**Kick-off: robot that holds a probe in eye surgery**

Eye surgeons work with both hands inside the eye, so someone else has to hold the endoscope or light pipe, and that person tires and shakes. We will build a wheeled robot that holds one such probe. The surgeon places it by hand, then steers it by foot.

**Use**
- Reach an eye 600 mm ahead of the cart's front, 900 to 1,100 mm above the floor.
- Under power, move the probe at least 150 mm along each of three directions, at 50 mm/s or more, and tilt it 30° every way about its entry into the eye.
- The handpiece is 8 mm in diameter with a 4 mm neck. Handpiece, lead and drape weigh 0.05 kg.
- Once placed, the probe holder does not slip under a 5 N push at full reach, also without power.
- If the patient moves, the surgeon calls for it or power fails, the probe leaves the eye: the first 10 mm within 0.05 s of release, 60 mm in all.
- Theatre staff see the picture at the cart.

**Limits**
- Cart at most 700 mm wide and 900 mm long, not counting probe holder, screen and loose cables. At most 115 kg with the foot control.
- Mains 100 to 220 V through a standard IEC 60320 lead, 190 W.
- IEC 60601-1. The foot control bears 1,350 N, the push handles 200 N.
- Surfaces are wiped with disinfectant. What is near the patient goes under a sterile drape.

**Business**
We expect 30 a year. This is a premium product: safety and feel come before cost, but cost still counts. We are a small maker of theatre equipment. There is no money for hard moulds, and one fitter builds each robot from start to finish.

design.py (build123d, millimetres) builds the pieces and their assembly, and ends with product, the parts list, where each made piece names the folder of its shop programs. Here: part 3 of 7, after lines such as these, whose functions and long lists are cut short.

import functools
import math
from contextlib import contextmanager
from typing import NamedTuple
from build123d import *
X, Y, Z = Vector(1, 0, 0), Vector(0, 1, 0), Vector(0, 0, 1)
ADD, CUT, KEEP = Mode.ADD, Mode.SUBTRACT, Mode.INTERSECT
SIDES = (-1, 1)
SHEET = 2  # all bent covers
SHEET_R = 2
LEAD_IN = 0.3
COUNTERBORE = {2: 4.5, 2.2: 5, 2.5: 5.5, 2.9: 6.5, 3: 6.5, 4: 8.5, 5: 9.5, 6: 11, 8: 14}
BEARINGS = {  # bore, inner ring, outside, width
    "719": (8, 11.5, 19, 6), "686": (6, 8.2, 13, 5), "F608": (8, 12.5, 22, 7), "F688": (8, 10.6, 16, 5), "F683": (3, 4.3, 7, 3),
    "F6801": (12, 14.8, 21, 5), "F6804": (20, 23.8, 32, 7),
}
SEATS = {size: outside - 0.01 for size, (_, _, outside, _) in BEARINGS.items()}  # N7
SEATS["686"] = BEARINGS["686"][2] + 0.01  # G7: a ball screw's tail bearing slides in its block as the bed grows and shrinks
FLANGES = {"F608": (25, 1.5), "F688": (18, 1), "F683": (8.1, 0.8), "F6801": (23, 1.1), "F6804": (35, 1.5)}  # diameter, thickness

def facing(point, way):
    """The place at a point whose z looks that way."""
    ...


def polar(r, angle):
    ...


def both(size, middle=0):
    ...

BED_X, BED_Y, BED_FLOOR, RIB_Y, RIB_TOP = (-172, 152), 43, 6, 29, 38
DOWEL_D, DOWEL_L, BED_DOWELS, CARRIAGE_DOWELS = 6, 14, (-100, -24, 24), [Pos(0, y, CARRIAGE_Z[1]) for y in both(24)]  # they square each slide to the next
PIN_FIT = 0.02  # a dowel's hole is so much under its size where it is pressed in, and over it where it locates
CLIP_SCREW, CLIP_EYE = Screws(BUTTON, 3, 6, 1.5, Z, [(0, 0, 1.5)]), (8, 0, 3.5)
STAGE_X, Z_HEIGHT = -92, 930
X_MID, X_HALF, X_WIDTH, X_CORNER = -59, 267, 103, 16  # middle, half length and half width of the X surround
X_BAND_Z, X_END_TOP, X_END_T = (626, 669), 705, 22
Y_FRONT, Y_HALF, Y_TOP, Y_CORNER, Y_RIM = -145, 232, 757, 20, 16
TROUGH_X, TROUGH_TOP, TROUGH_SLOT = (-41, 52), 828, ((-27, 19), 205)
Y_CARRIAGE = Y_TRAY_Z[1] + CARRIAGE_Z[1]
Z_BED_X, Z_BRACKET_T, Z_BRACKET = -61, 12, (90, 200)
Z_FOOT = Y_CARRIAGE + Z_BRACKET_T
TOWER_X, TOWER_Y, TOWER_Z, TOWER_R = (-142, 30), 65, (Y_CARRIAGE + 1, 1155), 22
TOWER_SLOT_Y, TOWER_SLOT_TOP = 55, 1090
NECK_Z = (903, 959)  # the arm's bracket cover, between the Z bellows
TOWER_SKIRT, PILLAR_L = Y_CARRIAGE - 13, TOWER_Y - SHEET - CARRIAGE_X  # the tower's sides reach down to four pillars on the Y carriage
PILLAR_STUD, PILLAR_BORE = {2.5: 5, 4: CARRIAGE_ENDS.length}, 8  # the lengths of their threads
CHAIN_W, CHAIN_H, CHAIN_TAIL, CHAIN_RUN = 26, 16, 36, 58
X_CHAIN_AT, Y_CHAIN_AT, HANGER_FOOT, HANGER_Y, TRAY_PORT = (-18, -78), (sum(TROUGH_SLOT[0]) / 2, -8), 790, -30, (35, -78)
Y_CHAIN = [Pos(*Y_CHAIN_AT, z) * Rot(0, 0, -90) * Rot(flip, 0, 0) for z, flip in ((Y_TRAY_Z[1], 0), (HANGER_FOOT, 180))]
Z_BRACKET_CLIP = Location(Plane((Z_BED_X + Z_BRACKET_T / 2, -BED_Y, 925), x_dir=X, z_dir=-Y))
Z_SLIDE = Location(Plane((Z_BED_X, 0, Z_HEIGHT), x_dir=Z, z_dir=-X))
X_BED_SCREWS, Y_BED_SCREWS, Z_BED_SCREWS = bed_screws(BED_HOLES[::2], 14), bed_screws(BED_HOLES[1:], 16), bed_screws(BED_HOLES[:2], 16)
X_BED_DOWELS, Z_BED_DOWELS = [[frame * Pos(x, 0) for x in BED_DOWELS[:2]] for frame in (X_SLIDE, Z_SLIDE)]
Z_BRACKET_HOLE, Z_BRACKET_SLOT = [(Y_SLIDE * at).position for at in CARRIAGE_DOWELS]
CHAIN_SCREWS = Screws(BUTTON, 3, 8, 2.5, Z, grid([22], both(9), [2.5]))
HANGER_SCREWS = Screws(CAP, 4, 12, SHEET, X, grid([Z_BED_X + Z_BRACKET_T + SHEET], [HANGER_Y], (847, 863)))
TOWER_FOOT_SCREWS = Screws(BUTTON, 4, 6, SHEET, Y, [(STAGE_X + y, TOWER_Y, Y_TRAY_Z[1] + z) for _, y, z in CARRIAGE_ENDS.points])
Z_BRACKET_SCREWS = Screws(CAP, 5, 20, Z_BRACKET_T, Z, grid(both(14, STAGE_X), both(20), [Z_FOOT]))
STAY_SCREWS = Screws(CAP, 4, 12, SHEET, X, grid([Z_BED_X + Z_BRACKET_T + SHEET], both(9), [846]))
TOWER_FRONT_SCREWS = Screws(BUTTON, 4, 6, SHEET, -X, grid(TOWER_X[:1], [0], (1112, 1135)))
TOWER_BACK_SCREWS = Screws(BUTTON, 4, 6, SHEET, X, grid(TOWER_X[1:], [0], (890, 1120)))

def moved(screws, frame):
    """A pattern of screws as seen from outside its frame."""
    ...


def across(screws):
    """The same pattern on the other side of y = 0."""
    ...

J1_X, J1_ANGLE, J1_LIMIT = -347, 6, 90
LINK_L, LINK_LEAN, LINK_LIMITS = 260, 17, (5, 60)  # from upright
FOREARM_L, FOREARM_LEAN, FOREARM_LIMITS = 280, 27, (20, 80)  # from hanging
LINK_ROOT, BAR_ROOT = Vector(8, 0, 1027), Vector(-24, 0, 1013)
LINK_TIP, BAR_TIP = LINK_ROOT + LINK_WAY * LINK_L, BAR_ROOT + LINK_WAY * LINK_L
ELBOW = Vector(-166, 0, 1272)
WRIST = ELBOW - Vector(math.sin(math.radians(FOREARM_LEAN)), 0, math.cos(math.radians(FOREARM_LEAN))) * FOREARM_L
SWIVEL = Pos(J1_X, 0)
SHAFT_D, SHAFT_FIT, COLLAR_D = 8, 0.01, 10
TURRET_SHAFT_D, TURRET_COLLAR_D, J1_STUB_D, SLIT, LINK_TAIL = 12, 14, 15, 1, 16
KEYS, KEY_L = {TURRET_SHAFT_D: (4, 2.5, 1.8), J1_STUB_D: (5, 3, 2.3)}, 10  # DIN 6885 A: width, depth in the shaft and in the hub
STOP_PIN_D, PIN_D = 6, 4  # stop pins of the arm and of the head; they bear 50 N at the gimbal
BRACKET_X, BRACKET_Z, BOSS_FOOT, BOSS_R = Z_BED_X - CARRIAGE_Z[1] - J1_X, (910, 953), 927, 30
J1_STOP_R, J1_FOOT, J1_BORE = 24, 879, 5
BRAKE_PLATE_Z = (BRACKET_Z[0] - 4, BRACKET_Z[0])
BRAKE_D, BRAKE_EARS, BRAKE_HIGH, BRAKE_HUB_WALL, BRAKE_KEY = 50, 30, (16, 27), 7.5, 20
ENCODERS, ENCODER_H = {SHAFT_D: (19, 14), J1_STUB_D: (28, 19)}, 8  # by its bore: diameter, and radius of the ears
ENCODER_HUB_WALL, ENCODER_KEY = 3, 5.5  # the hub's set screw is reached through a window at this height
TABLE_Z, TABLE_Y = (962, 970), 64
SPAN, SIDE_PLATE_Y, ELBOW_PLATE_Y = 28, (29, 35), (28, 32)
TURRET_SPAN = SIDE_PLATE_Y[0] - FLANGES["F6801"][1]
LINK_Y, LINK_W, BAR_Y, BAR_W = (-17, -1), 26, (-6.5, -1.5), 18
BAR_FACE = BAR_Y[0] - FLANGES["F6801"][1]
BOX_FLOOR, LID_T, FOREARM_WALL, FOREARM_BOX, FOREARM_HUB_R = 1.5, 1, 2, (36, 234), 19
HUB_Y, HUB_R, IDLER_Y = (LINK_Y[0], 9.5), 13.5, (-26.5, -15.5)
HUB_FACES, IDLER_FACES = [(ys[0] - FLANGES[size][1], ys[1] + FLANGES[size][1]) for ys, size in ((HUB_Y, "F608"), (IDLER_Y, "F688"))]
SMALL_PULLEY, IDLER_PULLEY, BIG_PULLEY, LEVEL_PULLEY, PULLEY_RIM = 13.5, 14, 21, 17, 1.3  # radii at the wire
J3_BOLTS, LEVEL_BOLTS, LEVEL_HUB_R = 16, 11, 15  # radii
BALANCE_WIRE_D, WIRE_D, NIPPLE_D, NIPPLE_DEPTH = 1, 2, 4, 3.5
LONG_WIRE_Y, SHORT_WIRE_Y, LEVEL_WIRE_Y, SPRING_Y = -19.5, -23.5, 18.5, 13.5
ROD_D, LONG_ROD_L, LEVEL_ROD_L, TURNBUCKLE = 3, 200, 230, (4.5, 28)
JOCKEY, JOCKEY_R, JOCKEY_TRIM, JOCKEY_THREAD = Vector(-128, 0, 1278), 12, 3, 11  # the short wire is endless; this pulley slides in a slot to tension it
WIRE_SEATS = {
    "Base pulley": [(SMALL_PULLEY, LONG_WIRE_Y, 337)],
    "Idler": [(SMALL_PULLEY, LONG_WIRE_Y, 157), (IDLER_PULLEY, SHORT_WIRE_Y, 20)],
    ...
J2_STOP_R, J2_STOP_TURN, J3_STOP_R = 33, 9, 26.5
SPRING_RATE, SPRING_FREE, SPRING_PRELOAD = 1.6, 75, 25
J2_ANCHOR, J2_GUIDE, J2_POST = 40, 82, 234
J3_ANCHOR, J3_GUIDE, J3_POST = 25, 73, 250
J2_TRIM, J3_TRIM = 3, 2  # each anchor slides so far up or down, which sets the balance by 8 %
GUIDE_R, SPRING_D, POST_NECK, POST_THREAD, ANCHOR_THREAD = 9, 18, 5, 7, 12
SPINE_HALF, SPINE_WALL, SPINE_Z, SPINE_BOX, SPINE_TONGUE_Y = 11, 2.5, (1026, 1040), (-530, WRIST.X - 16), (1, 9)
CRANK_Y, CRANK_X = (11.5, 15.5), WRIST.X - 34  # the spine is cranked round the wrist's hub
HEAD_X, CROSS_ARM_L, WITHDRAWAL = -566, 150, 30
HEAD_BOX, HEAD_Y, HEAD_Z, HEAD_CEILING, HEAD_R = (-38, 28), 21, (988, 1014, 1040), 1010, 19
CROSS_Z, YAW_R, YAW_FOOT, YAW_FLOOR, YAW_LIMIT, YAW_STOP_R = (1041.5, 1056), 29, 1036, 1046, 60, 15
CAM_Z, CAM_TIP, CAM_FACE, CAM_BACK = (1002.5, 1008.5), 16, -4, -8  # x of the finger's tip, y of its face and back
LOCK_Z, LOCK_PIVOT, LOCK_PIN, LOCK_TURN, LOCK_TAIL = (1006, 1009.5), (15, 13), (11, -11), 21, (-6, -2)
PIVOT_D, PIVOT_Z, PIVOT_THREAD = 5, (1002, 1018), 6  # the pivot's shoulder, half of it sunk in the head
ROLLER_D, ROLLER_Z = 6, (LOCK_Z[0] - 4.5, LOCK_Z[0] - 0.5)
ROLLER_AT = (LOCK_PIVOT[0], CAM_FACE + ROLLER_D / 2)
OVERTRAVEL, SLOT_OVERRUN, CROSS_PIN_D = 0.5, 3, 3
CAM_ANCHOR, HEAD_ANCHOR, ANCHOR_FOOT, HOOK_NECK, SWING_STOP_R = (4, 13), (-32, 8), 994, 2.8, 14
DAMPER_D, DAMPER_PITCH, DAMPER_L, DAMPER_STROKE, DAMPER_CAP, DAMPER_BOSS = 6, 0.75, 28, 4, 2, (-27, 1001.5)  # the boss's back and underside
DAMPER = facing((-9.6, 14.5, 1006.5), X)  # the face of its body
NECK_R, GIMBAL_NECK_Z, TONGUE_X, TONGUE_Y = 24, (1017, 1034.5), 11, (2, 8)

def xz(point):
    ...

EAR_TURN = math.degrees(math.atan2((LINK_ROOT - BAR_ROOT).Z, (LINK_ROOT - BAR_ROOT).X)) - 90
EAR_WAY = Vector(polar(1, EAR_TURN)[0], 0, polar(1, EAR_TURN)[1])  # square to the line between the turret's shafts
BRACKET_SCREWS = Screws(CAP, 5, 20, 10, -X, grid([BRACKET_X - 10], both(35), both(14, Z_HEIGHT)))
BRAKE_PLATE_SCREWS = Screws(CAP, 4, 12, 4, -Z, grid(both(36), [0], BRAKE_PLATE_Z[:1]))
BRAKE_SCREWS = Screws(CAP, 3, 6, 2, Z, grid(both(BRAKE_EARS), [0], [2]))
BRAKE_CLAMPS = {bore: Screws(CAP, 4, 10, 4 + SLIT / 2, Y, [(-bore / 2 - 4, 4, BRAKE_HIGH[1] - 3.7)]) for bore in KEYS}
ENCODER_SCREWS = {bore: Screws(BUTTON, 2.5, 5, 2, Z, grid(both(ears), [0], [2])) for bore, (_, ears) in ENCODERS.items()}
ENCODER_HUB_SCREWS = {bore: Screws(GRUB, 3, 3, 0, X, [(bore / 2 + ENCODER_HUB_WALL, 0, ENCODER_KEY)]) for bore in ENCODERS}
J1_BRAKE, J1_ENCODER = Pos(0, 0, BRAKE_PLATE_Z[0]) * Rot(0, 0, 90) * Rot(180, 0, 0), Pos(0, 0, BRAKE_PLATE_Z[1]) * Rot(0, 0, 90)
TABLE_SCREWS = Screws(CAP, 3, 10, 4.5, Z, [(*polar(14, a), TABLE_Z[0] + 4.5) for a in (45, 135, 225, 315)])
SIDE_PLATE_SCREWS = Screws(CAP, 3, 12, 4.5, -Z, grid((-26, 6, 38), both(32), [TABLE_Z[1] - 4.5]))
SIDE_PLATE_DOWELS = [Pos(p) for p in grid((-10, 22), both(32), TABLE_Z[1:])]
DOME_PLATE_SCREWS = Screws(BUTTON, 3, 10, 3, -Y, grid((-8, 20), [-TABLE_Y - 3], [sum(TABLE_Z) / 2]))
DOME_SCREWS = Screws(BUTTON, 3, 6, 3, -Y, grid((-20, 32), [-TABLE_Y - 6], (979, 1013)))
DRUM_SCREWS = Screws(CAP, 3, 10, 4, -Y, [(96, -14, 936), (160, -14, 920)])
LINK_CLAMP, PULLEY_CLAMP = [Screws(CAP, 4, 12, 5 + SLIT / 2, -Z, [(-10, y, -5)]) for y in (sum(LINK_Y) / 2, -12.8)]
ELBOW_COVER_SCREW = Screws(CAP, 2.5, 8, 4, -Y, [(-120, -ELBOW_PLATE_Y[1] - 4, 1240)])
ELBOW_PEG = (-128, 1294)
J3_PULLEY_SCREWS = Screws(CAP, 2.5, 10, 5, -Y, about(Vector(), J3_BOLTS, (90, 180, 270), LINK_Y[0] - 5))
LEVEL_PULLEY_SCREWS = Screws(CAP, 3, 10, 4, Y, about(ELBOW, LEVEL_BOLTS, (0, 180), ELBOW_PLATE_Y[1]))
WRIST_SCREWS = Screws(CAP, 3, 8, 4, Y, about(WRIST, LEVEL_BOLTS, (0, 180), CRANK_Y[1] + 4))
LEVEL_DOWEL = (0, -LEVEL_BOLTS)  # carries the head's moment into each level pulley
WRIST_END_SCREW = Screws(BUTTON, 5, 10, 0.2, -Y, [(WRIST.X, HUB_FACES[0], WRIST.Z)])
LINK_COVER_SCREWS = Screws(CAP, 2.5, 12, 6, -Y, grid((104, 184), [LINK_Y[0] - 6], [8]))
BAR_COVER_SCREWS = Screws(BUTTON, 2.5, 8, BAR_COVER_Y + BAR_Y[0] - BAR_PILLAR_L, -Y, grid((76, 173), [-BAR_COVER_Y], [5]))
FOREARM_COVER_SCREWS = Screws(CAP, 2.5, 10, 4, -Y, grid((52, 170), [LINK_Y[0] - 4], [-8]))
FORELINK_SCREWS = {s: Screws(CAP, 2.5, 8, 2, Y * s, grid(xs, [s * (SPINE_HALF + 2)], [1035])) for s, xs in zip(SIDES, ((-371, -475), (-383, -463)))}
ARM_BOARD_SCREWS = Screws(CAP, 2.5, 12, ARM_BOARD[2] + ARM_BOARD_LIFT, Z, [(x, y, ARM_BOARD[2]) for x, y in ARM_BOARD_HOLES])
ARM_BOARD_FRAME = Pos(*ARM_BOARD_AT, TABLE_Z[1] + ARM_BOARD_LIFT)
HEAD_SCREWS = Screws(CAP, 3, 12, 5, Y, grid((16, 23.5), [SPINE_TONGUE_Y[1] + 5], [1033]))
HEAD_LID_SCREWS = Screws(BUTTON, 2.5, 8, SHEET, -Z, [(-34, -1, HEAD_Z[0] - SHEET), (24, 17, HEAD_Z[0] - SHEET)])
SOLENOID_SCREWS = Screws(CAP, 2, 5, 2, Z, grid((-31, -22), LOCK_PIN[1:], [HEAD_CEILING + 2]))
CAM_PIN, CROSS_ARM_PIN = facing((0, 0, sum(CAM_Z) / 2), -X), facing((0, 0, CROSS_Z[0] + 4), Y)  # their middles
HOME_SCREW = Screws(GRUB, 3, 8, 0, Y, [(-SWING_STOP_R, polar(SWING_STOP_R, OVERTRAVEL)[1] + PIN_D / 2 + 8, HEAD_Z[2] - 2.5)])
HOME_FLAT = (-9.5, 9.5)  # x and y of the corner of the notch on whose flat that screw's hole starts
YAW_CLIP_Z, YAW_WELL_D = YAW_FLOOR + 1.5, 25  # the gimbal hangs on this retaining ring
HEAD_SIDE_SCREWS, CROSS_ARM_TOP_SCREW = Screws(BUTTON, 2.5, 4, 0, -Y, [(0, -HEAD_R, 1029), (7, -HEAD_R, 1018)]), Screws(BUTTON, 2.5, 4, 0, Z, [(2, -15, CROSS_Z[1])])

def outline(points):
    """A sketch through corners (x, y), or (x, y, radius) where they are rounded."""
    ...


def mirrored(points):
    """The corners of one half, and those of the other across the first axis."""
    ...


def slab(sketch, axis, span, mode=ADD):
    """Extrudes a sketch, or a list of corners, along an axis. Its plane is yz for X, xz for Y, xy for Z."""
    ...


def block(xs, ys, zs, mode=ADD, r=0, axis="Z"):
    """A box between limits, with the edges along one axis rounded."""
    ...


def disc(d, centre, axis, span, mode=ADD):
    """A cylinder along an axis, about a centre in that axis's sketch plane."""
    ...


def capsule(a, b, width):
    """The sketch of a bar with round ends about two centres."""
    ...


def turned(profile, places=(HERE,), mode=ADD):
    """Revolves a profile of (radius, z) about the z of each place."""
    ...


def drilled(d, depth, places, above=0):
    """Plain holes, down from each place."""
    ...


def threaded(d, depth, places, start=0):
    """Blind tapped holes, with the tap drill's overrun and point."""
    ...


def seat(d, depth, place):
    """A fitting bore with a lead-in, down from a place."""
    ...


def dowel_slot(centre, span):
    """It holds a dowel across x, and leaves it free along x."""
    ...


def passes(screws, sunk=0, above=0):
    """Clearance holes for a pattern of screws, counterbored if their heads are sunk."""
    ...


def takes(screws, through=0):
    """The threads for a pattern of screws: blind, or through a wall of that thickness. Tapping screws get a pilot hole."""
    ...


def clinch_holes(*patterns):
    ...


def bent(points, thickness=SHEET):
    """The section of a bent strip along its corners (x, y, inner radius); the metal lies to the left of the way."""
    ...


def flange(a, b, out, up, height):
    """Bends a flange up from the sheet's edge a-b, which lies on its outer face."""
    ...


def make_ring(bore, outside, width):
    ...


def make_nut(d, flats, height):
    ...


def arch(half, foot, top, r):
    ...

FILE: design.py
def make_z_bracket():
    back = Z_BED_X + Z_BRACKET_T
    front, top = back - Z_BRACKET[0], Y_CARRIAGE + Z_BRACKET[1]
    with BuildPart() as bracket:
        slab([(back, Y_CARRIAGE), (back, top), (Z_BED_X, top), (Z_BED_X, Z_FOOT), (front, Z_FOOT), (front, Y_CARRIAGE)], "Y", both(BED_Y))
        passes(Z_BRACKET_SCREWS)
        takes(moved(Z_BED_SCREWS, Z_SLIDE), Z_BRACKET_T)
        takes(STAY_SCREWS, Z_BRACKET_T)
        takes(HANGER_SCREWS, Z_BRACKET_T)
        takes(moved(CLIP_SCREW, Z_BRACKET_CLIP))
        drilled(DOWEL_D - PIN_FIT, Z_BRACKET_T, Z_BED_DOWELS)
        drilled(DOWEL_D + PIN_FIT, Z_BRACKET_T, [Pos(Z_BRACKET_HOLE + Z * Z_BRACKET_T)])
        dowel_slot(Z_BRACKET_SLOT, (Y_CARRIAGE, Z_FOOT))
    return bracket.part


def make_chain_hanger():
    """Reaches from the Z bracket down through the trough's slot."""
    root, leg, step_z = Z_BED_X + Z_BRACKET_T, TROUGH_SLOT[0][0] + 2, TROUGH_TOP + 4
    with BuildPart() as hanger:
        slab(bent([(root, 872), (root, step_z, SHEET_R), (leg, step_z, SHEET_R), (leg, HANGER_FOOT, SHEET_R), (12, HANGER_FOOT)]), "Y", both(12, HANGER_Y))
        passes(HANGER_SCREWS)
        clinch_holes(moved(CHAIN_SCREWS, Y_CHAIN[1]))
    return hanger.part


def make_chain_bracket():
    """The end link of a cable chain; ties hold the cables to the teeth of its tail."""
    floor = CHAIN_SCREWS.grip
    with BuildPart() as bracket:
        block((0, 14), both(CHAIN_W / 2), (0, CHAIN_H))
        block((0, 14), both(CHAIN_W / 2 - 3), (floor, CHAIN_H - floor), CUT)
        block((14, CHAIN_TAIL), both(CHAIN_W / 2), (0, floor))
        for y in (-9, -3, 3, 9):
            block((CHAIN_TAIL - 8, CHAIN_TAIL), both(1, y), (0, floor), CUT)
        passes(CHAIN_SCREWS)
    return bracket.part


def make_cable_clip():
    x, _, z = CLIP_EYE
    with BuildPart() as clip:
        block((-4, x), both(4), (0, CLIP_SCREW.grip))
        disc(2 * z - 0.1, (x, z), "Y", both(4))
        disc(5, (x, z), "Y", both(4), CUT)
        passes(CLIP_SCREW)
    return clip.part


def make_pillar(d, flats, length):
    with BuildPart() as pillar:
        with BuildSketch():
            RegularPolygon(flats / 2, 6, major_radius=False)
        extrude(amount=length)
        disc(d, (0, 0), "Z", (-PILLAR_STUD[d], 0))
        disc(d, (0, 0), "Z", (length - PILLAR_BORE, length), CUT)
    return pillar.part


def make_tower_stay():
    front, back, top, root, shelf = TOWER_X[0] + SHEET, TOWER_X[1] - SHEET, TOWER_Z[1] - SHEET - 1, Z_BED_X + Z_BRACKET_T, 862
    with BuildPart() as stay:
        slab(bent([(root + SHEET + SHEET_R, shelf), (back, shelf, SHEET_R), (back, top, SHEET_R), (front, top, SHEET_R), (front, 1100)]), "Y", both(16))
        flange((root + SHEET + SHEET_R, -16, shelf + SHEET), (root + SHEET + SHEET_R, 16, shelf + SHEET), -X, -Z, 27)
        passes(STAY_SCREWS)
        clinch_holes(TOWER_FRONT_SCREWS, TOWER_BACK_SCREWS)
    return stay.part


def make_tower_hood():
    with BuildPart() as hood:
        slab(bent(arch(TOWER_Y, TOWER_SKIRT, TOWER_Z[1], TOWER_R)), "X", TOWER_X)
        front, back, edge, (tab_front, tab_back) = TROUGH_X[0] - 2, TOWER_X[1] + 5, TROUGH_TOP + 1.5, both(20, sum(TROUGH_SLOT[0]) / 2)
        slab([(front, TOWER_SKIRT), (front, edge, 2), (tab_front, edge), (tab_front, edge - 14), (tab_back, edge - 14), (tab_back, edge), (back, edge), (back, TOWER_SKIRT)], "Y", both(TOWER_Y), CUT)  # the tabs draw the slot's bellows
        passes(TOWER_FOOT_SCREWS)
        passes(across(TOWER_FOOT_SCREWS))
    return hood.part


def make_tower_front():
    span = (TOWER_X[0], TOWER_X[0] + SHEET)
    with BuildPart() as front:
        slab(arch(TOWER_Y - SHEET, TOWER_Z[0], TOWER_Z[1] - SHEET, TOWER_R), "X", span)
        block(span, both(TOWER_SLOT_Y), (TOWER_Z[0], TOWER_SLOT_TOP), CUT)
        passes(TOWER_FRONT_SCREWS)
    return front.part


def make_tower_back():
    with BuildPart() as back:
        slab(arch(TOWER_Y - SHEET, TROUGH_TOP + 1.5, TOWER_Z[1] - SHEET, TOWER_R), "X", (TOWER_X[1] - SHEET, TOWER_X[1]))
        passes(TOWER_BACK_SCREWS)
    return back.part


def make_flat_bellows(length, width, depth, pleats):
    """A pleated strip along z between two end frames; x is across, y is its depth."""
    pitch, cloth = (length - 2) / (2 * pleats), 0.6
    folds = [((-1) ** k * (depth - cloth) / 2, 1 + k * pitch) for k in range(2 * pleats + 1)]
    with BuildPart() as bellows:
        slab([(y + cloth, z) for y, z in folds] + [(y - cloth, z) for y, z in reversed(folds)], "X", both(width / 2))
        for z in (0, length - 1):
            block(both(width / 2), both(depth / 2 + cloth / 2), (z, z + 1))
    return bellows.part


def make_x_bellows(length, pleats):
    """A pleated hood along z; x is across, y is up from the surround's edge."""
    height, half, fold = 40, X_WIDTH - SHEET - 1, 21
    hoop = lambda inset, band: outline([(half - inset, 0), (half - inset, height - inset), (inset - half, height - inset), (inset - half, 0), (inset + band - half, 0), (inset + band - half, height - inset - band), (half - inset - band, height - inset - band), (half - inset - band, 0)])
    with BuildPart() as bellows:
        loft([Pos(0, 0, 1 + k * (length - 2) / (2 * pleats)) * hoop(fold * (1 - k % 2), 1) for k in range(2 * pleats + 1)], ruled=True)
        for z in (0, length - 1):
            slab(hoop(5, fold - 3), "Z", (z, z + 1))
    return bellows.part


X_BELLOWS = (Y_FRONT - (X_MID - X_HALF + X_END_T), X_MID + X_HALF - X_END_T - TROUGH_X[1])
Y_BELLOWS, SLOT_BELLOWS = Y_HALF - Y_RIM - TOWER_Y, TROUGH_SLOT[1] - TOWER_Y
Z_BELLOWS = (NECK_Z[0] - Z_FOOT, TOWER_SLOT_TOP - NECK_Z[1])


# ---- Arm: frame and mechanism ----
def on_pivot(point, y=0):
    """The place on a horizontal pivot whose z is the arm's y."""
    return Pos(point.X, y, point.Z) * Rot(-90, 0, 0)


def on_plate(root, side):
    """The place of a brake or encoder on a side plate's outer face."""
    return Location(Plane((root.X, side * SIDE_PLATE_Y[1], root.Z), x_dir=EAR_WAY, z_dir=Y * side))


def brake_seat(root, side):
    """J2's brake has its ears upright, clear of the stop slot."""
    return on_plate(root, side) * Rot(0, 0, side * (90 + EAR_TURN) * (root is LINK_ROOT))


def spring_length(anchor, guide, angle):
    """A balance spring pulls as if it had no length of its own; angle: between the link and the upright."""
    reach = math.sqrt(anchor ** 2 + guide ** 2 - 2 * anchor * guide * math.cos(math.radians(angle)))
    return round(SPRING_FREE + reach - SPRING_PRELOAD / SPRING_RATE)


J2_SPRING, J3_SPRING = spring_length(J2_ANCHOR, J2_GUIDE, LINK_LEAN), spring_length(J3_ANCHOR, J3_GUIDE, 180 - FOREARM_LEAN)


def stop_slot(centre, r, start, end, pin=STOP_PIN_D):
    """The arc in which a stop pin runs from one angle to the other."""
    play = math.degrees(0.2 / r)
    with BuildSketch() as slot:
        with BuildLine(mode=Mode.PRIVATE):
            arc = CenterArc(centre, r, start + play, end - start - 2 * play)
        SlotArc(arc, pin + 0.4)
    return slot.sketch


def groove(r, y, wire=WIRE_D):
    """Corners of a wire groove, going toward +y along a pulley's rim."""
    low, high = both(wire / 2 + 0.1, y)
    return [(r + PULLEY_RIM, low), (r - wire / 2, low), (r - wire / 2, high), (r + PULLEY_RIM, high)]


def rim(r, span, y, wire=WIRE_D):
    """Corners of a pulley's rim between its two faces."""
    return [(r + PULLEY_RIM, span[0]), *groove(r, y, wire), (r + PULLEY_RIM, span[1])]


def on_wire(r, y, angle):
    """The place on a pulley's wire whose x runs along it and whose z points outward."""
    out = Vector(polar(1, angle)[0], 0, polar(1, angle)[1])
    return Location(Plane(out * r + Y * y, x_dir=Y.cross(out), z_dir=out))


def nipple_holes(pulley):
    drilled(NIPPLE_D + 0.1, NIPPLE_DEPTH, [on_wire(*at) for at in WIRE_SEATS[pulley]], 2)


def key_outline(shaft_d, z=0):
    width = KEYS[shaft_d][0]
    return capsule(*[(0, end) for end in both((KEY_L - width) / 2, z)], width)


def keyseat(shaft_d, z):
    """A key's pocket toward +x, in a shaft along z."""
    slab(key_outline(shaft_d, z), "X", (shaft_d / 2 - KEYS[shaft_d][1], shaft_d), CUT)


def clamp_hub(span, screw):
    """A hub on a turret shaft: a keyway toward +z, and toward -x a slit that the screw draws shut."""
    width, _, depth = KEYS[TURRET_SHAFT_D]
    block(both(width / 2), span, (0, TURRET_SHAFT_D / 2 + depth), CUT)
    block((-LINK_TAIL, 0), span, both(SLIT / 2), CUT)
    passes(screw)
    takes(screw, LINK_W / 2)


def make_key(shaft_d):
    """As it lies in a shaft along z."""
    width, depth, _ = KEYS[shaft_d]
    with BuildPart() as key:
        slab(key_outline(shaft_d), "X", (shaft_d / 2 - depth, shaft_d / 2 - depth + width))
    return key.part


def anchor_slot(centre, height, trim):
    return capsule(xz(centre + Z * (height - trim)), xz(centre + Z * (height + trim)), 4.2)


def make_pin(d, length):
    with BuildPart() as pin:
        disc(d, (0, 0), "Z", (0, length))
        chamfer(pin.edges(), min(d / 12, 0.4))
    return pin.part


def make_spacer(length):
    return make_ring(SHAFT_D + 0.1, COLLAR_D, length)


def make_j2_spacer():
    return make_ring(TURRET_SHAFT_D + 0.1, TURRET_COLLAR_D, TURRET_SPAN + LINK_Y[0])


def make_arm_bracket():
    bore = SEATS["F6804"]
    with BuildPart() as bracket:
        slab(mirrored([(-42, 7, 4), (-20, 14), (20, 14), (40, 10), (BRACKET_X - 10, 10, 8.5), (BRACKET_X - 10, 44, 2), (BRACKET_X, 44)]), "Z", BRACKET_Z)
        disc(2 * BOSS_R, (0, 0), "Z", BRACKET_Z)
        fillet(bracket.edges().filter_by(Axis.Z).filter_by(lambda e: abs(math.hypot(e.center().X, e.center().Y) - BOSS_R) < 0.01 and abs(e.center().Y) > 1), 8.5)
        block(both(BOSS_R + 0.5), both(40), (BRACKET_Z[0], BOSS_FOOT), CUT)
        seat(bore, BRACKET_Z[1] - BOSS_FOOT, Pos(0, 0, BRACKET_Z[1]))
        drilled(STOP_PIN_D - PIN_FIT, 19, [Pos(-J1_STOP_R, 0, BRACKET_Z[1])])
        block((BRACKET_X - 10, BRACKET_X), (-55, -35), both(5, Z_HEIGHT), CUT, r=4.5, axis="X")  # the arm's cable
        passes(BRACKET_SCREWS)
        drilled(DOWEL_D + PIN_FIT, BRACKET_SCREWS.grip, [SWIVEL.inverse() * Z_SLIDE * at * Pos(0, 0, BRACKET_SCREWS.grip) for at in CARRIAGE_DOWELS])
        takes(BRAKE_PLATE_SCREWS)
        takes(DRUM_SCREWS, 20)
    return bracket.part


def make_j1_shaft():
    top, foot = BRACKET_Z[1] + FLANGES["F6804"][1], BOSS_FOOT - FLANGES["F6804"][1]
    r, stub = BEARINGS["F6804"][0] / 2, (J1_STUB_D - SHAFT_FIT) / 2
    with BuildPart() as shaft:
        turned([(J1_BORE / 2, J1_FOOT), (stub - LEAD_IN, J1_FOOT), (stub, J1_FOOT + LEAD_IN), (stub, foot - 7), (r - 1, foot - 7), (r, foot - 6), (r, top), (11.5, top), (11.5, top + 0.5), (19, top + 0.5), (19, TABLE_Z[0]), (8, TABLE_Z[0]), (8, TABLE_Z[0] + 3), (5, TABLE_Z[0] + 3), (5, foot), (J1_BORE / 2, foot - 1.5)])
        keyseat(J1_STUB_D, BRAKE_PLATE_Z[0] - BRAKE_KEY)
        takes(TABLE_SCREWS, 7)
    return shaft.part


def make_j1_nut():
    with BuildPart() as nut:
        turned([(10, 0), (11.8, 0), (11.8, 1), (15, 1), (15, 6), (10, 6)])
        for angle in (0, 90, 180, 270):
            slab(capsule(polar(15, angle), polar(17, angle), 4), "Z", (1, 6), CUT)
    return nut.part


def make_brake_plate():
    with BuildPart() as plate:
        slab(mirrored([(-46, 8, 6), (-10, 36, 8), (10, 36, 8), (46, 8, 6)]), "Z", BRAKE_PLATE_Z)
        disc(J1_STUB_D + 2, (0, 0), "Z", BRAKE_PLATE_Z, CUT)
        passes(BRAKE_PLATE_SCREWS)
        takes(moved(BRAKE_SCREWS, J1_BRAKE), 4)
        takes(moved(ENCODER_SCREWS[J1_STUB_D], J1_ENCODER), 4)
    return plate.part


def make_brake_field(bore):
    with BuildPart() as field:
        disc(BRAKE_D, (0, 0), "Z", (0, BRAKE_HIGH[0]))
        slab(capsule((-BRAKE_EARS, 0), (BRAKE_EARS, 0), 7), "Z", (0, 2))
        disc(bore + 6, (0, 0), "Z", (0, BRAKE_HIGH[0]), CUT)
        passes(BRAKE_SCREWS)
    return field.part

def make_brake_armature(bore):
    """Its keyway lies toward +x. Toward -x the hub is slit, and one jaw is cut free of the plate."""
    (low, high), hub, (width, _, depth), screw = BRAKE_HIGH, bore / 2 + BRAKE_HUB_WALL, KEYS[bore], BRAKE_CLAMPS[bore]
    root, (x, y, _) = low + 3, screw.points[0]
    with BuildPart() as armature:
        turned([(bore / 2, low), (BRAKE_D / 2 - 1, low), (BRAKE_D / 2 - 1, root), (hub, root), (hub, high), (bore / 2, high)])
        block((0, bore / 2 + depth), both(width / 2), BRAKE_HIGH, CUT)
        block((-hub, 0), both(SLIT / 2), (root, high), CUT)
        block((-hub, 0), (0, hub), (root, root + 0.6), CUT)
        block((-hub, x + 3.8), (y, hub), (root, high), CUT)
        passes(screw)
        takes(screw, hub)
    return armature.part


def make_encoder(bore):
    d, ears = ENCODERS[bore]
    with BuildPart() as encoder:
        disc(d, (0, 0), "Z", (0, ENCODER_H))
        slab(capsule((-ears, 0), (ears, 0), 6), "Z", (0, 2))
        disc(bore + 2 * ENCODER_HUB_WALL + 0.1, (0, 0), "Z", (0, ENCODER_H), CUT)
        block((0, d), both(3.5), both(1.8, ENCODER_KEY), CUT)
        passes(ENCODER_SCREWS[bore])
    return encoder.part


def make_encoder_hub(bore):
    with BuildPart() as hub:
        disc(bore + 2 * ENCODER_HUB_WALL, (0, 0), "Z", (0.5, ENCODER_H))
        disc(bore, (0, 0), "Z", (0, ENCODER_H), CUT)
        drilled(3, 4, ENCODER_HUB_SCREWS[bore].seats, 2)
    return hub.part


def make_turntable():
    with BuildPart() as table:
        slab(mirrored([(-34, TABLE_Y, 6), (44, TABLE_Y, 6), (72, 28, 8)]), "Z", TABLE_Z)
        seat(16.05, TABLE_Z[1] - TABLE_Z[0], facing((0, 0, TABLE_Z[0]), -Z))
        for s in SIDES:
            block((-22, 34), (s * 40, s * 52), TABLE_Z, CUT, r=5)
        slab(stop_slot((0, 0), J1_STOP_R, 180 - J1_LIMIT, 180 + J1_LIMIT), "Z", (TABLE_Z[0], TABLE_Z[0] + 6), CUT)
        passes(TABLE_SCREWS, sunk=4)
        passes(SIDE_PLATE_SCREWS, sunk=4)
        drilled(3 - PIN_FIT, TABLE_Z[1] - TABLE_Z[0], SIDE_PLATE_DOWELS)
        takes(DOME_PLATE_SCREWS)
        takes(across(DOME_PLATE_SCREWS))
        takes(moved(ARM_BOARD_SCREWS, ARM_BOARD_FRAME), 8)
    return table.part


def make_side_plate():
    """The left one; the right one is the same, shifted."""
    span, thick = (-SIDE_PLATE_Y[1], -SIDE_PLATE_Y[0]), SIDE_PLATE_Y[1] - SIDE_PLATE_Y[0]
    with BuildPart() as plate:
        slab([(-34, TABLE_Z[1]), (46, TABLE_Z[1]), (42, 1030, 20), (20, 1076, 9), (-14, 1076, 14), (-48, 1040, 16), (-48, 1000, 16)], "Y", span)
        for root in (LINK_ROOT, BAR_ROOT):
            seat(SEATS["F6801"], thick, on_pivot(root, span[1]))
            takes(moved(BRAKE_SCREWS, brake_seat(root, -1)), thick)
            takes(moved(ENCODER_SCREWS[SHAFT_D], on_plate(root, -1)), thick)
        slab(stop_slot(xz(LINK_ROOT), J2_STOP_R, *[90 + J2_STOP_TURN + a for a in LINK_LIMITS]), "Y", span, CUT)
        slab(anchor_slot(LINK_ROOT, J2_ANCHOR, J2_TRIM), "Y", span, CUT)
        slab(capsule((20, 988), (30, 988), 11), "Y", span, CUT)  # the brake's and encoder's leads
        takes(SIDE_PLATE_SCREWS)
        drilled(3 + PIN_FIT, 6.5, [at * Rot(180, 0, 0) for at in SIDE_PLATE_DOWELS])
    return plate.part


def make_dome_plate():
    with BuildPart() as plate:
        span = (-TABLE_Y - 3, -TABLE_Y)
        block((-27, 39), span, (TABLE_Z[0], 1020), r=4, axis="Y")
        block((-10, 22), span, (980, 1008), CUT, r=5, axis="Y")
        passes(DOME_PLATE_SCREWS)
        takes(DOME_SCREWS, 3)
    return plate.part


def turret_shaft(brake_side, collar, hub):
    """Along z: the brake's end toward one side, the encoder's thinner one toward the other, and a collar that reaches to the right bearing."""
    r, stub, face = (TURRET_SHAFT_D - SHAFT_FIT) / 2, (SHAFT_D - SHAFT_FIT) / 2, SIDE_PLATE_Y[1]
    long, short, shoulder = face + BRAKE_HIGH[1], face + ENCODER_H + 1, face - 1
    brake_end = [(0, long), (r - LEAD_IN, long), (r, long - LEAD_IN)]
    encoder_end = [(0, short), (stub - LEAD_IN, short), (stub, short - LEAD_IN), (stub, shoulder), (r - LEAD_IN, shoulder), (r, shoulder - LEAD_IN)]
    left, right = (encoder_end, brake_end)[::brake_side]
    with BuildPart() as shaft:
        turned([*[(x, -z) for x, z in left], (r, collar), (TURRET_COLLAR_D / 2, collar), (TURRET_COLLAR_D / 2, TURRET_SPAN), (r, TURRET_SPAN), *reversed(right)])
        for z in (hub, brake_side * (face + BRAKE_KEY)):
            keyseat(TURRET_SHAFT_D, z)
    return shaft.part


def make_j2_shaft():
    return turret_shaft(1, LINK_Y[1], LINK_CLAMP.points[0][1])


def make_j3_shaft():
    return turret_shaft(-1, BAR_FACE + BEARINGS["F6801"][3], LONG_WIRE_Y)


def link_blank(length, hubs, guide, post):
    """A bar between two hubs, each (radius, y), tapped for its guide pulley and its spring's post."""
    with BuildPart() as link:
        block((0, length), LINK_Y, both(LINK_W / 2))
        for x, (r, _) in zip((0, length), hubs):
            disc(2 * r, (x, 0), "Y", LINK_Y)
        fillet(link.edges().filter_by(Axis.Y).filter_by(lambda e: 1 < e.center().X < length - 1 and abs(abs(e.center().Z) - LINK_W / 2) < 0.01), 8)
        for x, (r, ys) in zip((0, length), hubs):
            disc(2 * r, (x, 0), "Y", ys)
        for at in ((guide, -GUIDE_R), *[(post - shift, 0) for shift in (-6, 0, 6)]):  # three places set the spring's tension
            disc(4, at, "Y", LINK_Y, CUT)
    return link.part


def make_main_link():
    """Solid but for a row of holes, since it takes the head's side loads in torsion."""
    with BuildPart() as link:
        add(link_blank(LINK_L, ((LINK_W / 2, LINK_Y), (HUB_R, HUB_Y)), J2_GUIDE, J2_POST))
        slab(mirrored([(0, LINK_W / 2), (-LINK_TAIL, LINK_W / 2, 6)]), "Y", LINK_Y)
        for x in (52, 68, 94, 120, 138, 156, 174, 198, 216):
            disc(11, (x, 0), "Y", LINK_Y, CUT)
        seat(TURRET_SHAFT_D, LINK_Y[1] - LINK_Y[0], on_pivot(Vector(), LINK_Y[1]))
        clamp_hub(LINK_Y, LINK_CLAMP)
        drilled(COUNTERBORE[LINK_CLAMP.d] - 0.5, 0, LINK_CLAMP.seats, LINK_W / 2)
        seat(SEATS["F608"], HUB_Y[1] - HUB_Y[0], on_pivot(X * LINK_L, HUB_Y[1]))
        disc(STOP_PIN_D - PIN_FIT, polar(J2_STOP_R, J2_STOP_TURN), "Y", LINK_Y, CUT)
        takes(LINK_COVER_SCREWS, 16)
    return link.part


def make_parallel_bar():
    """It buckles at 1900 N, twice what 50 N on the gimbal puts into it."""
    with BuildPart() as bar:
        block((0, LINK_L), BAR_Y, both(BAR_W / 2))
        for x in (0, LINK_L):
            disc(2 * HUB_R + 1, (x, 0), "Y", BAR_Y)
        fillet(bar.edges().filter_by(Axis.Y).filter_by(lambda e: abs(abs(e.center().Z) - BAR_W / 2) < 0.01), 8)
        for x, size in ((0, "F6801"), (LINK_L, "F608")):
            disc(SEATS[size], (x, 0), "Y", BAR_Y, CUT)
        for x, _, z in BAR_COVER_SCREWS.points:
            disc(BAR_COVER_SCREWS.d, (x, z), "Y", BAR_Y, CUT)
    return bar.part


def make_forearm_link():
    (start, end), depth, half = FOREARM_BOX, (LINK_Y[0] + BOX_FLOOR, LINK_Y[1]), LINK_W / 2 - FOREARM_WALL
    rib = FOREARM_COVER_SCREWS.points[1][0]
    with BuildPart() as link:
        add(link_blank(FOREARM_L, ((FOREARM_HUB_R, HUB_Y), (HUB_R, HUB_Y)), J3_GUIDE, J3_POST))
        for xs, zs in (((start, J3_GUIDE + 20), (5 - GUIDE_R, half)), ((J3_GUIDE + 5, rib - 4), both(half)), ((rib + 4, end), both(half))):
            block(xs, depth, zs, CUT, r=4.5, axis="Y")
        for x in (0, FOREARM_L):
            seat(SEATS["F608"], HUB_Y[1] - HUB_Y[0], on_pivot(X * x, HUB_Y[1]))
        disc(STOP_PIN_D - PIN_FIT, (J3_STOP_R, 0), "Y", LINK_Y, CUT)
        drilled(3 - PIN_FIT, 8, [facing((J3_BOLTS, LINK_Y[0], 0), -Y)])
        takes(J3_PULLEY_SCREWS)
        takes(FOREARM_COVER_SCREWS, LINK_Y[1] - LINK_Y[0])
    return link.part


def make_forearm_lid():
    (start, end), span = FOREARM_BOX, (LINK_Y[1], LINK_Y[1] + LID_T)
    with BuildPart() as lid:
        block((start - 5, end + 5), span, both(LINK_W / 2), r=2, axis="Y")
        slab(capsule((J3_GUIDE, -GUIDE_R), (J3_GUIDE, -LINK_W), 7.6), "Y", span, CUT)
    return lid.part


def make_base_pulley():
    r, collar, hub, (x, y, z) = TURRET_SHAFT_D / 2, TURRET_COLLAR_D / 2, 14, PULLEY_CLAMP.points[0]
    back, face, (low, high) = -TURRET_SPAN, BAR_FACE, both(2.2, LONG_WIRE_Y)
    with BuildPart() as pulley:
        turned([(r, back), (collar, back), (collar, back + 1), (hub, back + 1), (hub, low), *rim(SMALL_PULLEY, (low, high), LONG_WIRE_Y), (hub, high), (hub, face - 1), (collar, face - 1), (collar, face), (r, face)], [on_pivot(Vector())])
        clamp_hub((back, face), PULLEY_CLAMP)
        slab([(-LINK_TAIL, y - 3.9), (x + 3.9, y - 3.9, 3.3), (x + 3.9, face), (-LINK_TAIL, face)], "Z", (-LINK_TAIL, z), CUT)  # the screw's head
        nipple_holes("Base pulley")
    return pulley.part


def make_idler():
    bore, (back, face), middle = SEATS["F688"] / 2, IDLER_Y, (SHORT_WIRE_Y + LONG_WIRE_Y) / 2
    with BuildPart() as idler:
        turned([(bore, back), *rim(IDLER_PULLEY, (back, middle), SHORT_WIRE_Y), *rim(SMALL_PULLEY, (middle, face), LONG_WIRE_Y), (bore + LEAD_IN, face), (bore, face - LEAD_IN)], [on_pivot(Vector())])
        nipple_holes("Idler")
    return idler.part


def make_j3_pulley():
    """It is centred on the bearing's flange, and a dowel takes its torque."""
    (pilot, depth), span = FLANGES["F608"], (IDLER_Y[0], LINK_Y[0])
    with BuildPart() as pulley:
        turned([(COLLAR_D / 2 + 0.5, span[0]), *rim(BIG_PULLEY, span, SHORT_WIRE_Y), (COLLAR_D / 2 + 0.5, span[1])], [on_pivot(Vector())])
        drilled(pilot + 0.06, depth + 1, [on_pivot(Vector(), span[1])])
        disc(3 + PIN_FIT, (J3_BOLTS, 0), "Y", span, CUT)
        passes(J3_PULLEY_SCREWS, sunk=5)
        nipple_holes("J3 pulley")
    return pulley.part


def make_jockey_stud():
    """Stands on z = 0, its thread through the elbow plate."""
    low, high = both(2.25, SHORT_WIRE_Y + SPAN)
    with BuildPart() as stud:
        turned([(0, -JOCKEY_THREAD), (2, -JOCKEY_THREAD), (2, 0), (4.5, 0), (4.5, low), (2, low), (2, high), (3.5, high), (3.5, high + 1.5), (0, high + 1.5)])
    return stud.part


def make_jockey_pulley():
    span = both(2.2, SHORT_WIRE_Y + SPAN)
    with BuildPart() as pulley:
        turned([(2.03, span[0]), *rim(JOCKEY_R, span, SHORT_WIRE_Y + SPAN), (2.03, span[1])])
    return pulley.part


def make_level_pulley():
    bore, (face, back) = COLLAR_D / 2 + 0.03, both(3, LEVEL_WIRE_Y)
    with BuildPart() as pulley:
        turned([(bore, face), *rim(LEVEL_PULLEY, (face, back), LEVEL_WIRE_Y), (LEVEL_HUB_R, back), (LEVEL_HUB_R, SPAN), (bore, SPAN)], [on_pivot(Vector())])
        takes(moved(LEVEL_PULLEY_SCREWS, Pos(-ELBOW)), SPAN - face)
        disc(PIN_D - PIN_FIT, LEVEL_DOWEL, "Y", (face, SPAN), CUT)
        nipple_holes("Level pulley")
    return pulley.part


def make_wrist_shaft():
    r, collar, end, span = (SHAFT_D - SHAFT_FIT) / 2, COLLAR_D / 2 - 0.01, HUB_FACES[0] + WRIST_END_SCREW.grip, (CRANK_Y[1], LEVEL_WIRE_Y + 4)
    with BuildPart() as shaft:
        turned([(0, end), (r - LEAD_IN, end), (r, end + LEAD_IN), (r, HUB_FACES[1]), (collar, HUB_FACES[1]), (collar, span[0]), *rim(LEVEL_PULLEY, span, LEVEL_WIRE_Y), (0, span[1])], [on_pivot(Vector())])
        takes(moved(WRIST_END_SCREW, Pos(-WRIST)))
        passes(moved(WRIST_SCREWS, Pos(-WRIST)), sunk=4)
        disc(PIN_D - PIN_FIT, LEVEL_DOWEL, "Y", span, CUT)
        nipple_holes("Wrist shaft")
    return shaft.part


def make_elbow_pin():
    r, end = (SHAFT_D - SHAFT_FIT) / 2, ELBOW_PLATE_Y[1] - 0.5
    with BuildPart() as pin:
        turned([(0, -end), (r - LEAD_IN, -end), (r, LEAD_IN - end), (r, HUB_FACES[1]), (COLLAR_D / 2, HUB_FACES[1]), (COLLAR_D / 2, SPAN), (r, SPAN), (r, end - LEAD_IN), (r - LEAD_IN, end), (0, end)])
        threaded(5, 11.1, [Pos(0, 0, end), facing((0, 0, -end), -Z)])
    return pin.part


def make_elbow_plate():
    """The left one; the right one is the same, shifted."""
    span, thick = (-ELBOW_PLATE_Y[1], -ELBOW_PLATE_Y[0]), ELBOW_PLATE_Y[1] - ELBOW_PLATE_Y[0]
    with BuildPart() as plate:
        slab([(-200, 1238, 24), (-120, 1233, 20), (-56, 1262, 10), (-56, 1290, 10), (-130, 1304, 30), (-200, 1304, 29)], "Y", span)
        for pivot in (ELBOW, BAR_TIP, LINK_TIP):
            disc(SHAFT_D, xz(pivot), "Y", span, CUT)
        slab(stop_slot(xz(ELBOW), J3_STOP_R, *[270 - a for a in reversed(FOREARM_LIMITS)]), "Y", span, CUT)
        block((-144, -114), span, (1250, 1268), CUT, r=5, axis="Y")
        slab(anchor_slot(JOCKEY, 0, JOCKEY_TRIM), "Y", span, CUT)
        slab(anchor_slot(ELBOW, J3_ANCHOR, J3_TRIM), "Y", span, CUT)
        disc(4.5, ELBOW_PEG, "Y", span, CUT)
        passes(across(LEVEL_PULLEY_SCREWS))
        disc(PIN_D + PIN_FIT, Vector(xz(ELBOW)) + LEVEL_DOWEL, "Y", span, CUT)
        takes(ELBOW_COVER_SCREW, thick)
    return plate.part


def make_spring_post(thread):
    """Stands on z = 0; its neck takes a spring's eye or a wire's thimble."""
    (low, high), neck = both(1.2, SPRING_Y - LINK_Y[1]), POST_NECK / 2
    with BuildPart() as post:
        turned([(0, -thread), (1.6, -thread), (2, 0.4 - thread), (2, -1.2), (1.55, -1.2), (1.55, 0), (4.5, 0), (4.5, 5.5), (3.3, 6.5), (3.3, low), (neck, low), (neck, high), (3.3, high), (3.3, high + 1.5), (0, high + 1.5)])
        disc(2.2, (0, 2.8), "X", both(5), CUT)  # takes a tommy bar
    return post.part


def make_guide_stud():
    mid = SPRING_Y - LINK_Y[1]
    with BuildPart() as stud:
        turned([(0, -6), (2, -6), (2, 0), (3.5, 0), (3.5, mid - 2.05), (1.5, mid - 2.05), (1.5, mid + 2.05), (2.5, mid + 2.05), (2.5, mid + 3.5), (0, mid + 3.5)])
    return stud.part


def make_guide_pulley():
    mid = SPRING_Y - LINK_Y[1]
    with BuildPart() as pulley:
        turned([(1.53, mid - 2), *rim(GUIDE_R, both(2, mid), mid, BALANCE_WIRE_D), (1.53, mid + 2)])
    return pulley.part


def make_balance_spring(length):
    """Along -x from its post's axis to the wire's loop; an eye at each end."""
    r, wire, neck = SPRING_D / 2, 2, POST_NECK / 2
    eyes = (neck + wire - r, -length + r - wire - BALANCE_WIRE_D / 2)
    with BuildPart() as spring:
        turned([(r - wire, -eyes[0] + 3), (r, -eyes[0] + 3), (r, -eyes[1] - 3), (r - wire, -eyes[1] - 3)], [facing((0, 0, 0), -X)])
        for x in eyes:
            turned([(r - wire, -wire / 2, 0.9), (r, -wire / 2, 0.9), (r, wire / 2, 0.9), (r - wire, wire / 2, 0.9)], [on_pivot(X * x)])
    return spring.part


def wire_loop(wheels):
    """A rope that runs clockwise round wheels (x, z, radius)."""
    pairs = list(zip(wheels, wheels[1:] + wheels[:1]))
    outs = [math.degrees(math.atan2(b[1] - a[1], b[0] - a[0]) + math.acos((a[2] - b[2]) / math.dist(a[:2], b[:2]))) for a, b in pairs]
    with BuildPart() as loop:
        with BuildLine(Plane.XZ) as path:
            for (a, b), out, leaves in zip(pairs, outs, outs[1:] + outs[:1]):
                Line(*[(x + polar(r, out)[0], z + polar(r, out)[1]) for x, z, r in (a, b)])
                CenterArc(b[:2], b[2], out, -((out - leaves) % 360))
        with BuildSketch(Plane(path.line @ 0, z_dir=path.line % 0)):
            Circle(WIRE_D / 2)
        sweep()
    return loop.part


def make_rod_loop(length, r, rod, shift, turnbuckles):
    """Rope round two like pulleys, and a rod swaged into each strand; a turnbuckle tensions each strand that is named by its side."""
    with BuildPart() as loop:
        add(wire_loop([(0, 0, r), (length, 0, r)]))
        for side in SIDES:
            for d, long in [(ROD_D, rod)] + [TURNBUCKLE] * (side in turnbuckles):
                disc(d, (0, side * r), "X", both(long / 2, length / 2 + side * shift))
    return loop.part


def make_short_wire():
    """About the forearm's pivot."""
    return wire_loop([(*xz(centre - ELBOW), r) for centre, r in ((ELBOW, BIG_PULLEY), (JOCKEY, JOCKEY_R), (BAR_TIP, IDLER_PULLEY))])


def make_nipple():
    with BuildPart() as nipple:
        disc(NIPPLE_D, (0, 0), "Z", (-NIPPLE_DEPTH, WIRE_D / 2 + 0.8))
        disc(WIRE_D + 0.25, (0, 0), "X", both(NIPPLE_D), CUT)
    return nipple.part


def make_cable_bush():
    with BuildPart() as bush:
        turned([(3.5, -10), (5.025, -10), (5.025, 0), (7.9, 0), (7.9, 6), (3.5, 6, 2)])
    return bush.part


def make_cable_sleeve():
    length = YAW_CLIP_Z + 4 - GIMBAL_NECK_Z[0]
    with BuildPart() as sleeve:
        turned([(1.25, 0), (1.775, 0), (1.775, length), (2.75, length), (2.75, length + 0.5), (1.25, length + 0.5)])
    return sleeve.part


def make_lock_nut():
    with BuildPart() as nut:
        add(make_nut(4, 7, 3.2))
        turned([(2, 3.2), (3.3, 3.2), (3.3, 4.5), (2.8, 5), (2, 5)])
    return nut.part


def make_lead_connector():
    """Along x, on its face z = 0."""
    with BuildPart() as connector:
        block(both(10), both(4), (0, 7), r=1)
        block(both(3), both(2), (7, 8))
    return connector.part


def make_spine():
    x, z = xz(WRIST)
    tip, (front, back), reach = HEAD_X + 12, SPINE_BOX, both(30, z)
    depth, half = (SPINE_Z[0] + BOX_FLOOR, SPINE_Z[1]), SPINE_HALF - SPINE_WALL
    bosses = sorted(p[0] for screws in FORELINK_SCREWS.values() for p in screws.points)
    with BuildPart() as spine:
        slab([(tip, SPINE_Z[0]), (x - 44, SPINE_Z[0], 20), (x - 14, z - 17, 12), (x + 17, z - 17, 14), (x + 17, SPINE_Z[1], 15), (tip, SPINE_Z[1])], "Y", (-SPINE_HALF, CRANK_Y[1]))
        block((tip, CRANK_X), (SPINE_HALF, CRANK_Y[1]), reach, CUT)
        block((back, x + 20), (-SPINE_HALF, CRANK_Y[0]), reach, CUT)
        for ys in zip(both(SPINE_HALF), SPINE_TONGUE_Y):
            block((tip, front), ys, reach, CUT)
        block((front + 4, back - 4), both(SPINE_HALF - 6), depth, CUT, r=3.3)  # narrow between the cover's screws
        for xs in ((front + 4, bosses[0] - 4), (bosses[1] + 4, bosses[2] - 4), (bosses[3] + 4, back - 4)):
            block(xs, both(half), depth, CUT, r=3.3)
        seat(COLLAR_D, CRANK_Y[1] - CRANK_Y[0], on_pivot(WRIST, CRANK_Y[1]))
        disc(PIN_D + PIN_FIT, Vector(x, z) + LEVEL_DOWEL, "Y", CRANK_Y, CUT)
        for screws in (WRIST_SCREWS, *FORELINK_SCREWS.values(), moved(HEAD_SCREWS, Pos(HEAD_X, 0))):
            takes(screws, SPINE_TONGUE_Y[1] - SPINE_TONGUE_Y[0])
    return spine.part


def make_spine_lid():
    with BuildPart() as lid:
        block(SPINE_BOX, both(SPINE_HALF), (SPINE_Z[1], SPINE_Z[1] + LID_T), r=2)
    return lid.part


# ---- Head and gimbal ----
def make_head():
    foot, shoulder, top = HEAD_Z
    front, back = HEAD_BOX
    boss_back, boss_foot = DAMPER_BOSS
    with BuildPart() as head:
        block(HEAD_BOX, both(HEAD_Y), (foot, shoulder), r=5)
        slab(mirrored([(-HEAD_R, HEAD_R, HEAD_R - 0.5), (back, HEAD_R, 3)]), "Z", (shoulder, top))
        inner = HEAD_Y - 2
        room = [(-30, -4.5, 2), (front + 2, -4.5, 3.5), (front + 2, -inner, 3.5), (back - 2, -inner, 3.5), (back - 2, 13, 3.5), (20, 13, 2), (20, inner, 3.5)]
        slab([*room, (front + 2, inner, 3.5), (front + 2, 2.5, 3.5), (-30, 2.5, 2)], "Z", (foot, boss_foot), CUT)
        slab([*room, (boss_back, inner, 3.5), (boss_back, 2.5)], "Z", (boss_foot, HEAD_CEILING), CUT)  # leaves a boss for the spring's pin and the shock absorber
        block((back - 6, back + 5), (-9, 7), (foot, HEAD_CEILING), CUT)  # the lock's tail
        seat(SEATS["F688"], top - HEAD_CEILING, Pos(0, 0, top))
        block((8.5, back + 5), both(4.03, sum(SPINE_TONGUE_Y) / 2), (SPINE_Z[0], top), CUT, r=3.3)
        slab(stop_slot((0, 0), SWING_STOP_R, 180 - SLOT_OVERRUN, 180 + WITHDRAWAL, PIN_D), "Z", (top - 5, top), CUT)
        block((front, HOME_FLAT[0]), (HOME_FLAT[1], HEAD_Y + 5), (top - 5, top), CUT, r=2.2)
        drilled(HOME_SCREW.d, HOME_SCREW.length + 1.5, HOME_SCREW.seats)
        slab(capsule((22, -10), (back + 5, -10), 6.4), "Z", (top - 5, top), CUT)  # the solenoid's leads
        disc(5.5, (22, -10), "Z", (HEAD_CEILING, top), CUT)
        slab(capsule((-7, -12.5), (21, -12.5), 6.4), "Z", (HEAD_CEILING, HEAD_CEILING + 3), CUT)
        disc(PIN_D - PIN_FIT, HEAD_ANCHOR, "Z", (boss_foot, HEAD_CEILING), CUT)
        disc(DAMPER_D, tuple(DAMPER.position)[1:], "X", (front, boss_back + 3), CUT)
        disc(PIVOT_D, LOCK_PIVOT, "Z", (HEAD_CEILING, PIVOT_Z[1]), CUT)
        threaded(4, PIVOT_THREAD + 1, [facing((*LOCK_PIVOT, PIVOT_Z[1]), -Z)])
        passes(HEAD_SCREWS, sunk=6)
        passes(SOLENOID_SCREWS, sunk=2)
        takes(HEAD_LID_SCREWS)
        takes(HEAD_SIDE_SCREWS)
    return head.part


def make_head_lid():
    with BuildPart() as lid:
        block(HEAD_BOX, both(HEAD_Y), (HEAD_Z[0] - SHEET, HEAD_Z[0]), r=5)
        passes(HEAD_LID_SCREWS)
    return lid.part


def cross_hole(pin, reach):
    drilled(CROSS_PIN_D, reach, [pin], reach)


def make_swing_shaft():
    r, foot, top = (SHAFT_D - SHAFT_FIT) / 2, CAM_Z[0] - 2, CROSS_Z[1] - 6
    with BuildPart() as shaft:
        turned([(0, foot), (r - LEAD_IN, foot), (r, foot + LEAD_IN), (r, top - LEAD_IN), (r - LEAD_IN, top), (0, top)])
        for pin in (CAM_PIN, CROSS_ARM_PIN):
            cross_hole(pin, SHAFT_D)
    return shaft.part


def make_cross_pin(length):
    with BuildPart() as pin:
        disc(CROSS_PIN_D, (0, 0), "Z", both(length / 2))
        chamfer(pin.edges(), LEAD_IN)
        disc(CROSS_PIN_D / 2, (0, 0), "Z", both(length / 2), CUT)
    return pin.part


def make_cam():
    """Its finger rests on the lock's roller, and its ear takes the spring and meets the shock absorber."""
    (left, right), top = both(4.2, CAM_ANCHOR[0]), CAM_ANCHOR[1] + 4.2
    with BuildPart() as cam:
        slab([(CAM_TIP, CAM_FACE), (right, CAM_FACE, 2.2), (right, top, 4), (left, top, 4), (left, 8.5, 4.5), (-7.8, 6, 6), (-7.8, CAM_BACK, 6), (CAM_TIP - 2, CAM_BACK)], "Z", CAM_Z)
        block((right, CAM_TIP), both(CAM_TIP), (ROLLER_Z[1], CAM_Z[1]), CUT)
        disc(SHAFT_D, (0, 0), "Z", CAM_Z, CUT)
        disc(PIN_D - PIN_FIT, CAM_ANCHOR, "Z", CAM_Z, CUT)
        cross_hole(CAM_PIN, 10)
    return cam.part


def make_lock():
    (x, y), pin, (low, high) = LOCK_PIVOT, Vector(LOCK_PIN), LOCK_TAIL
    along = (pin - LOCK_PIVOT).normalized()
    with BuildPart() as lock:
        slab([(x - 4, y + 4, 3.9), (x - 4, -4, 8), (pin.X - 4, pin.Y - 3.5, 2.5), (pin.X + 3, pin.Y - 4.5, 2.5), (x + 2, low, 2.5), (36, low), (36, high), (x + 4, high, 2.5), (x + 4, y + 4, 3.9)], "Z", LOCK_Z)
        disc(7.8, LOCK_PIVOT, "Z", (CAM_Z[0], LOCK_Z[0]))
        disc(PIVOT_D + 0.05, LOCK_PIVOT, "Z", (CAM_Z[0], LOCK_Z[1]), CUT)
        disc(3, ROLLER_AT, "Z", LOCK_Z, CUT)
        slab(capsule(pin - along, pin + along, 2.6), "Z", LOCK_Z, CUT)
    return lock.part


def make_roller_stud():
    """Its collar bears on the lock at z = 0."""
    top, foot = [z - LOCK_Z[0] for z in reversed(ROLLER_Z)]
    with BuildPart() as stud:
        turned([(0, foot - 1.5), (2.2, foot - 1.5), (2.2, foot - 0.05), (1.5, foot - 0.05), (1.5, top + 0.05), (2.2, top + 0.05), (2.2, 0), (1.5, 0), (1.5, LOCK_Z[1] - LOCK_Z[0]), (0, LOCK_Z[1] - LOCK_Z[0])])
        with BuildSketch(Plane.XY.offset(foot - 1.5)):
            RegularPolygon(0.75, 6, major_radius=False)
        extrude(amount=1.5, mode=CUT)
    return stud.part
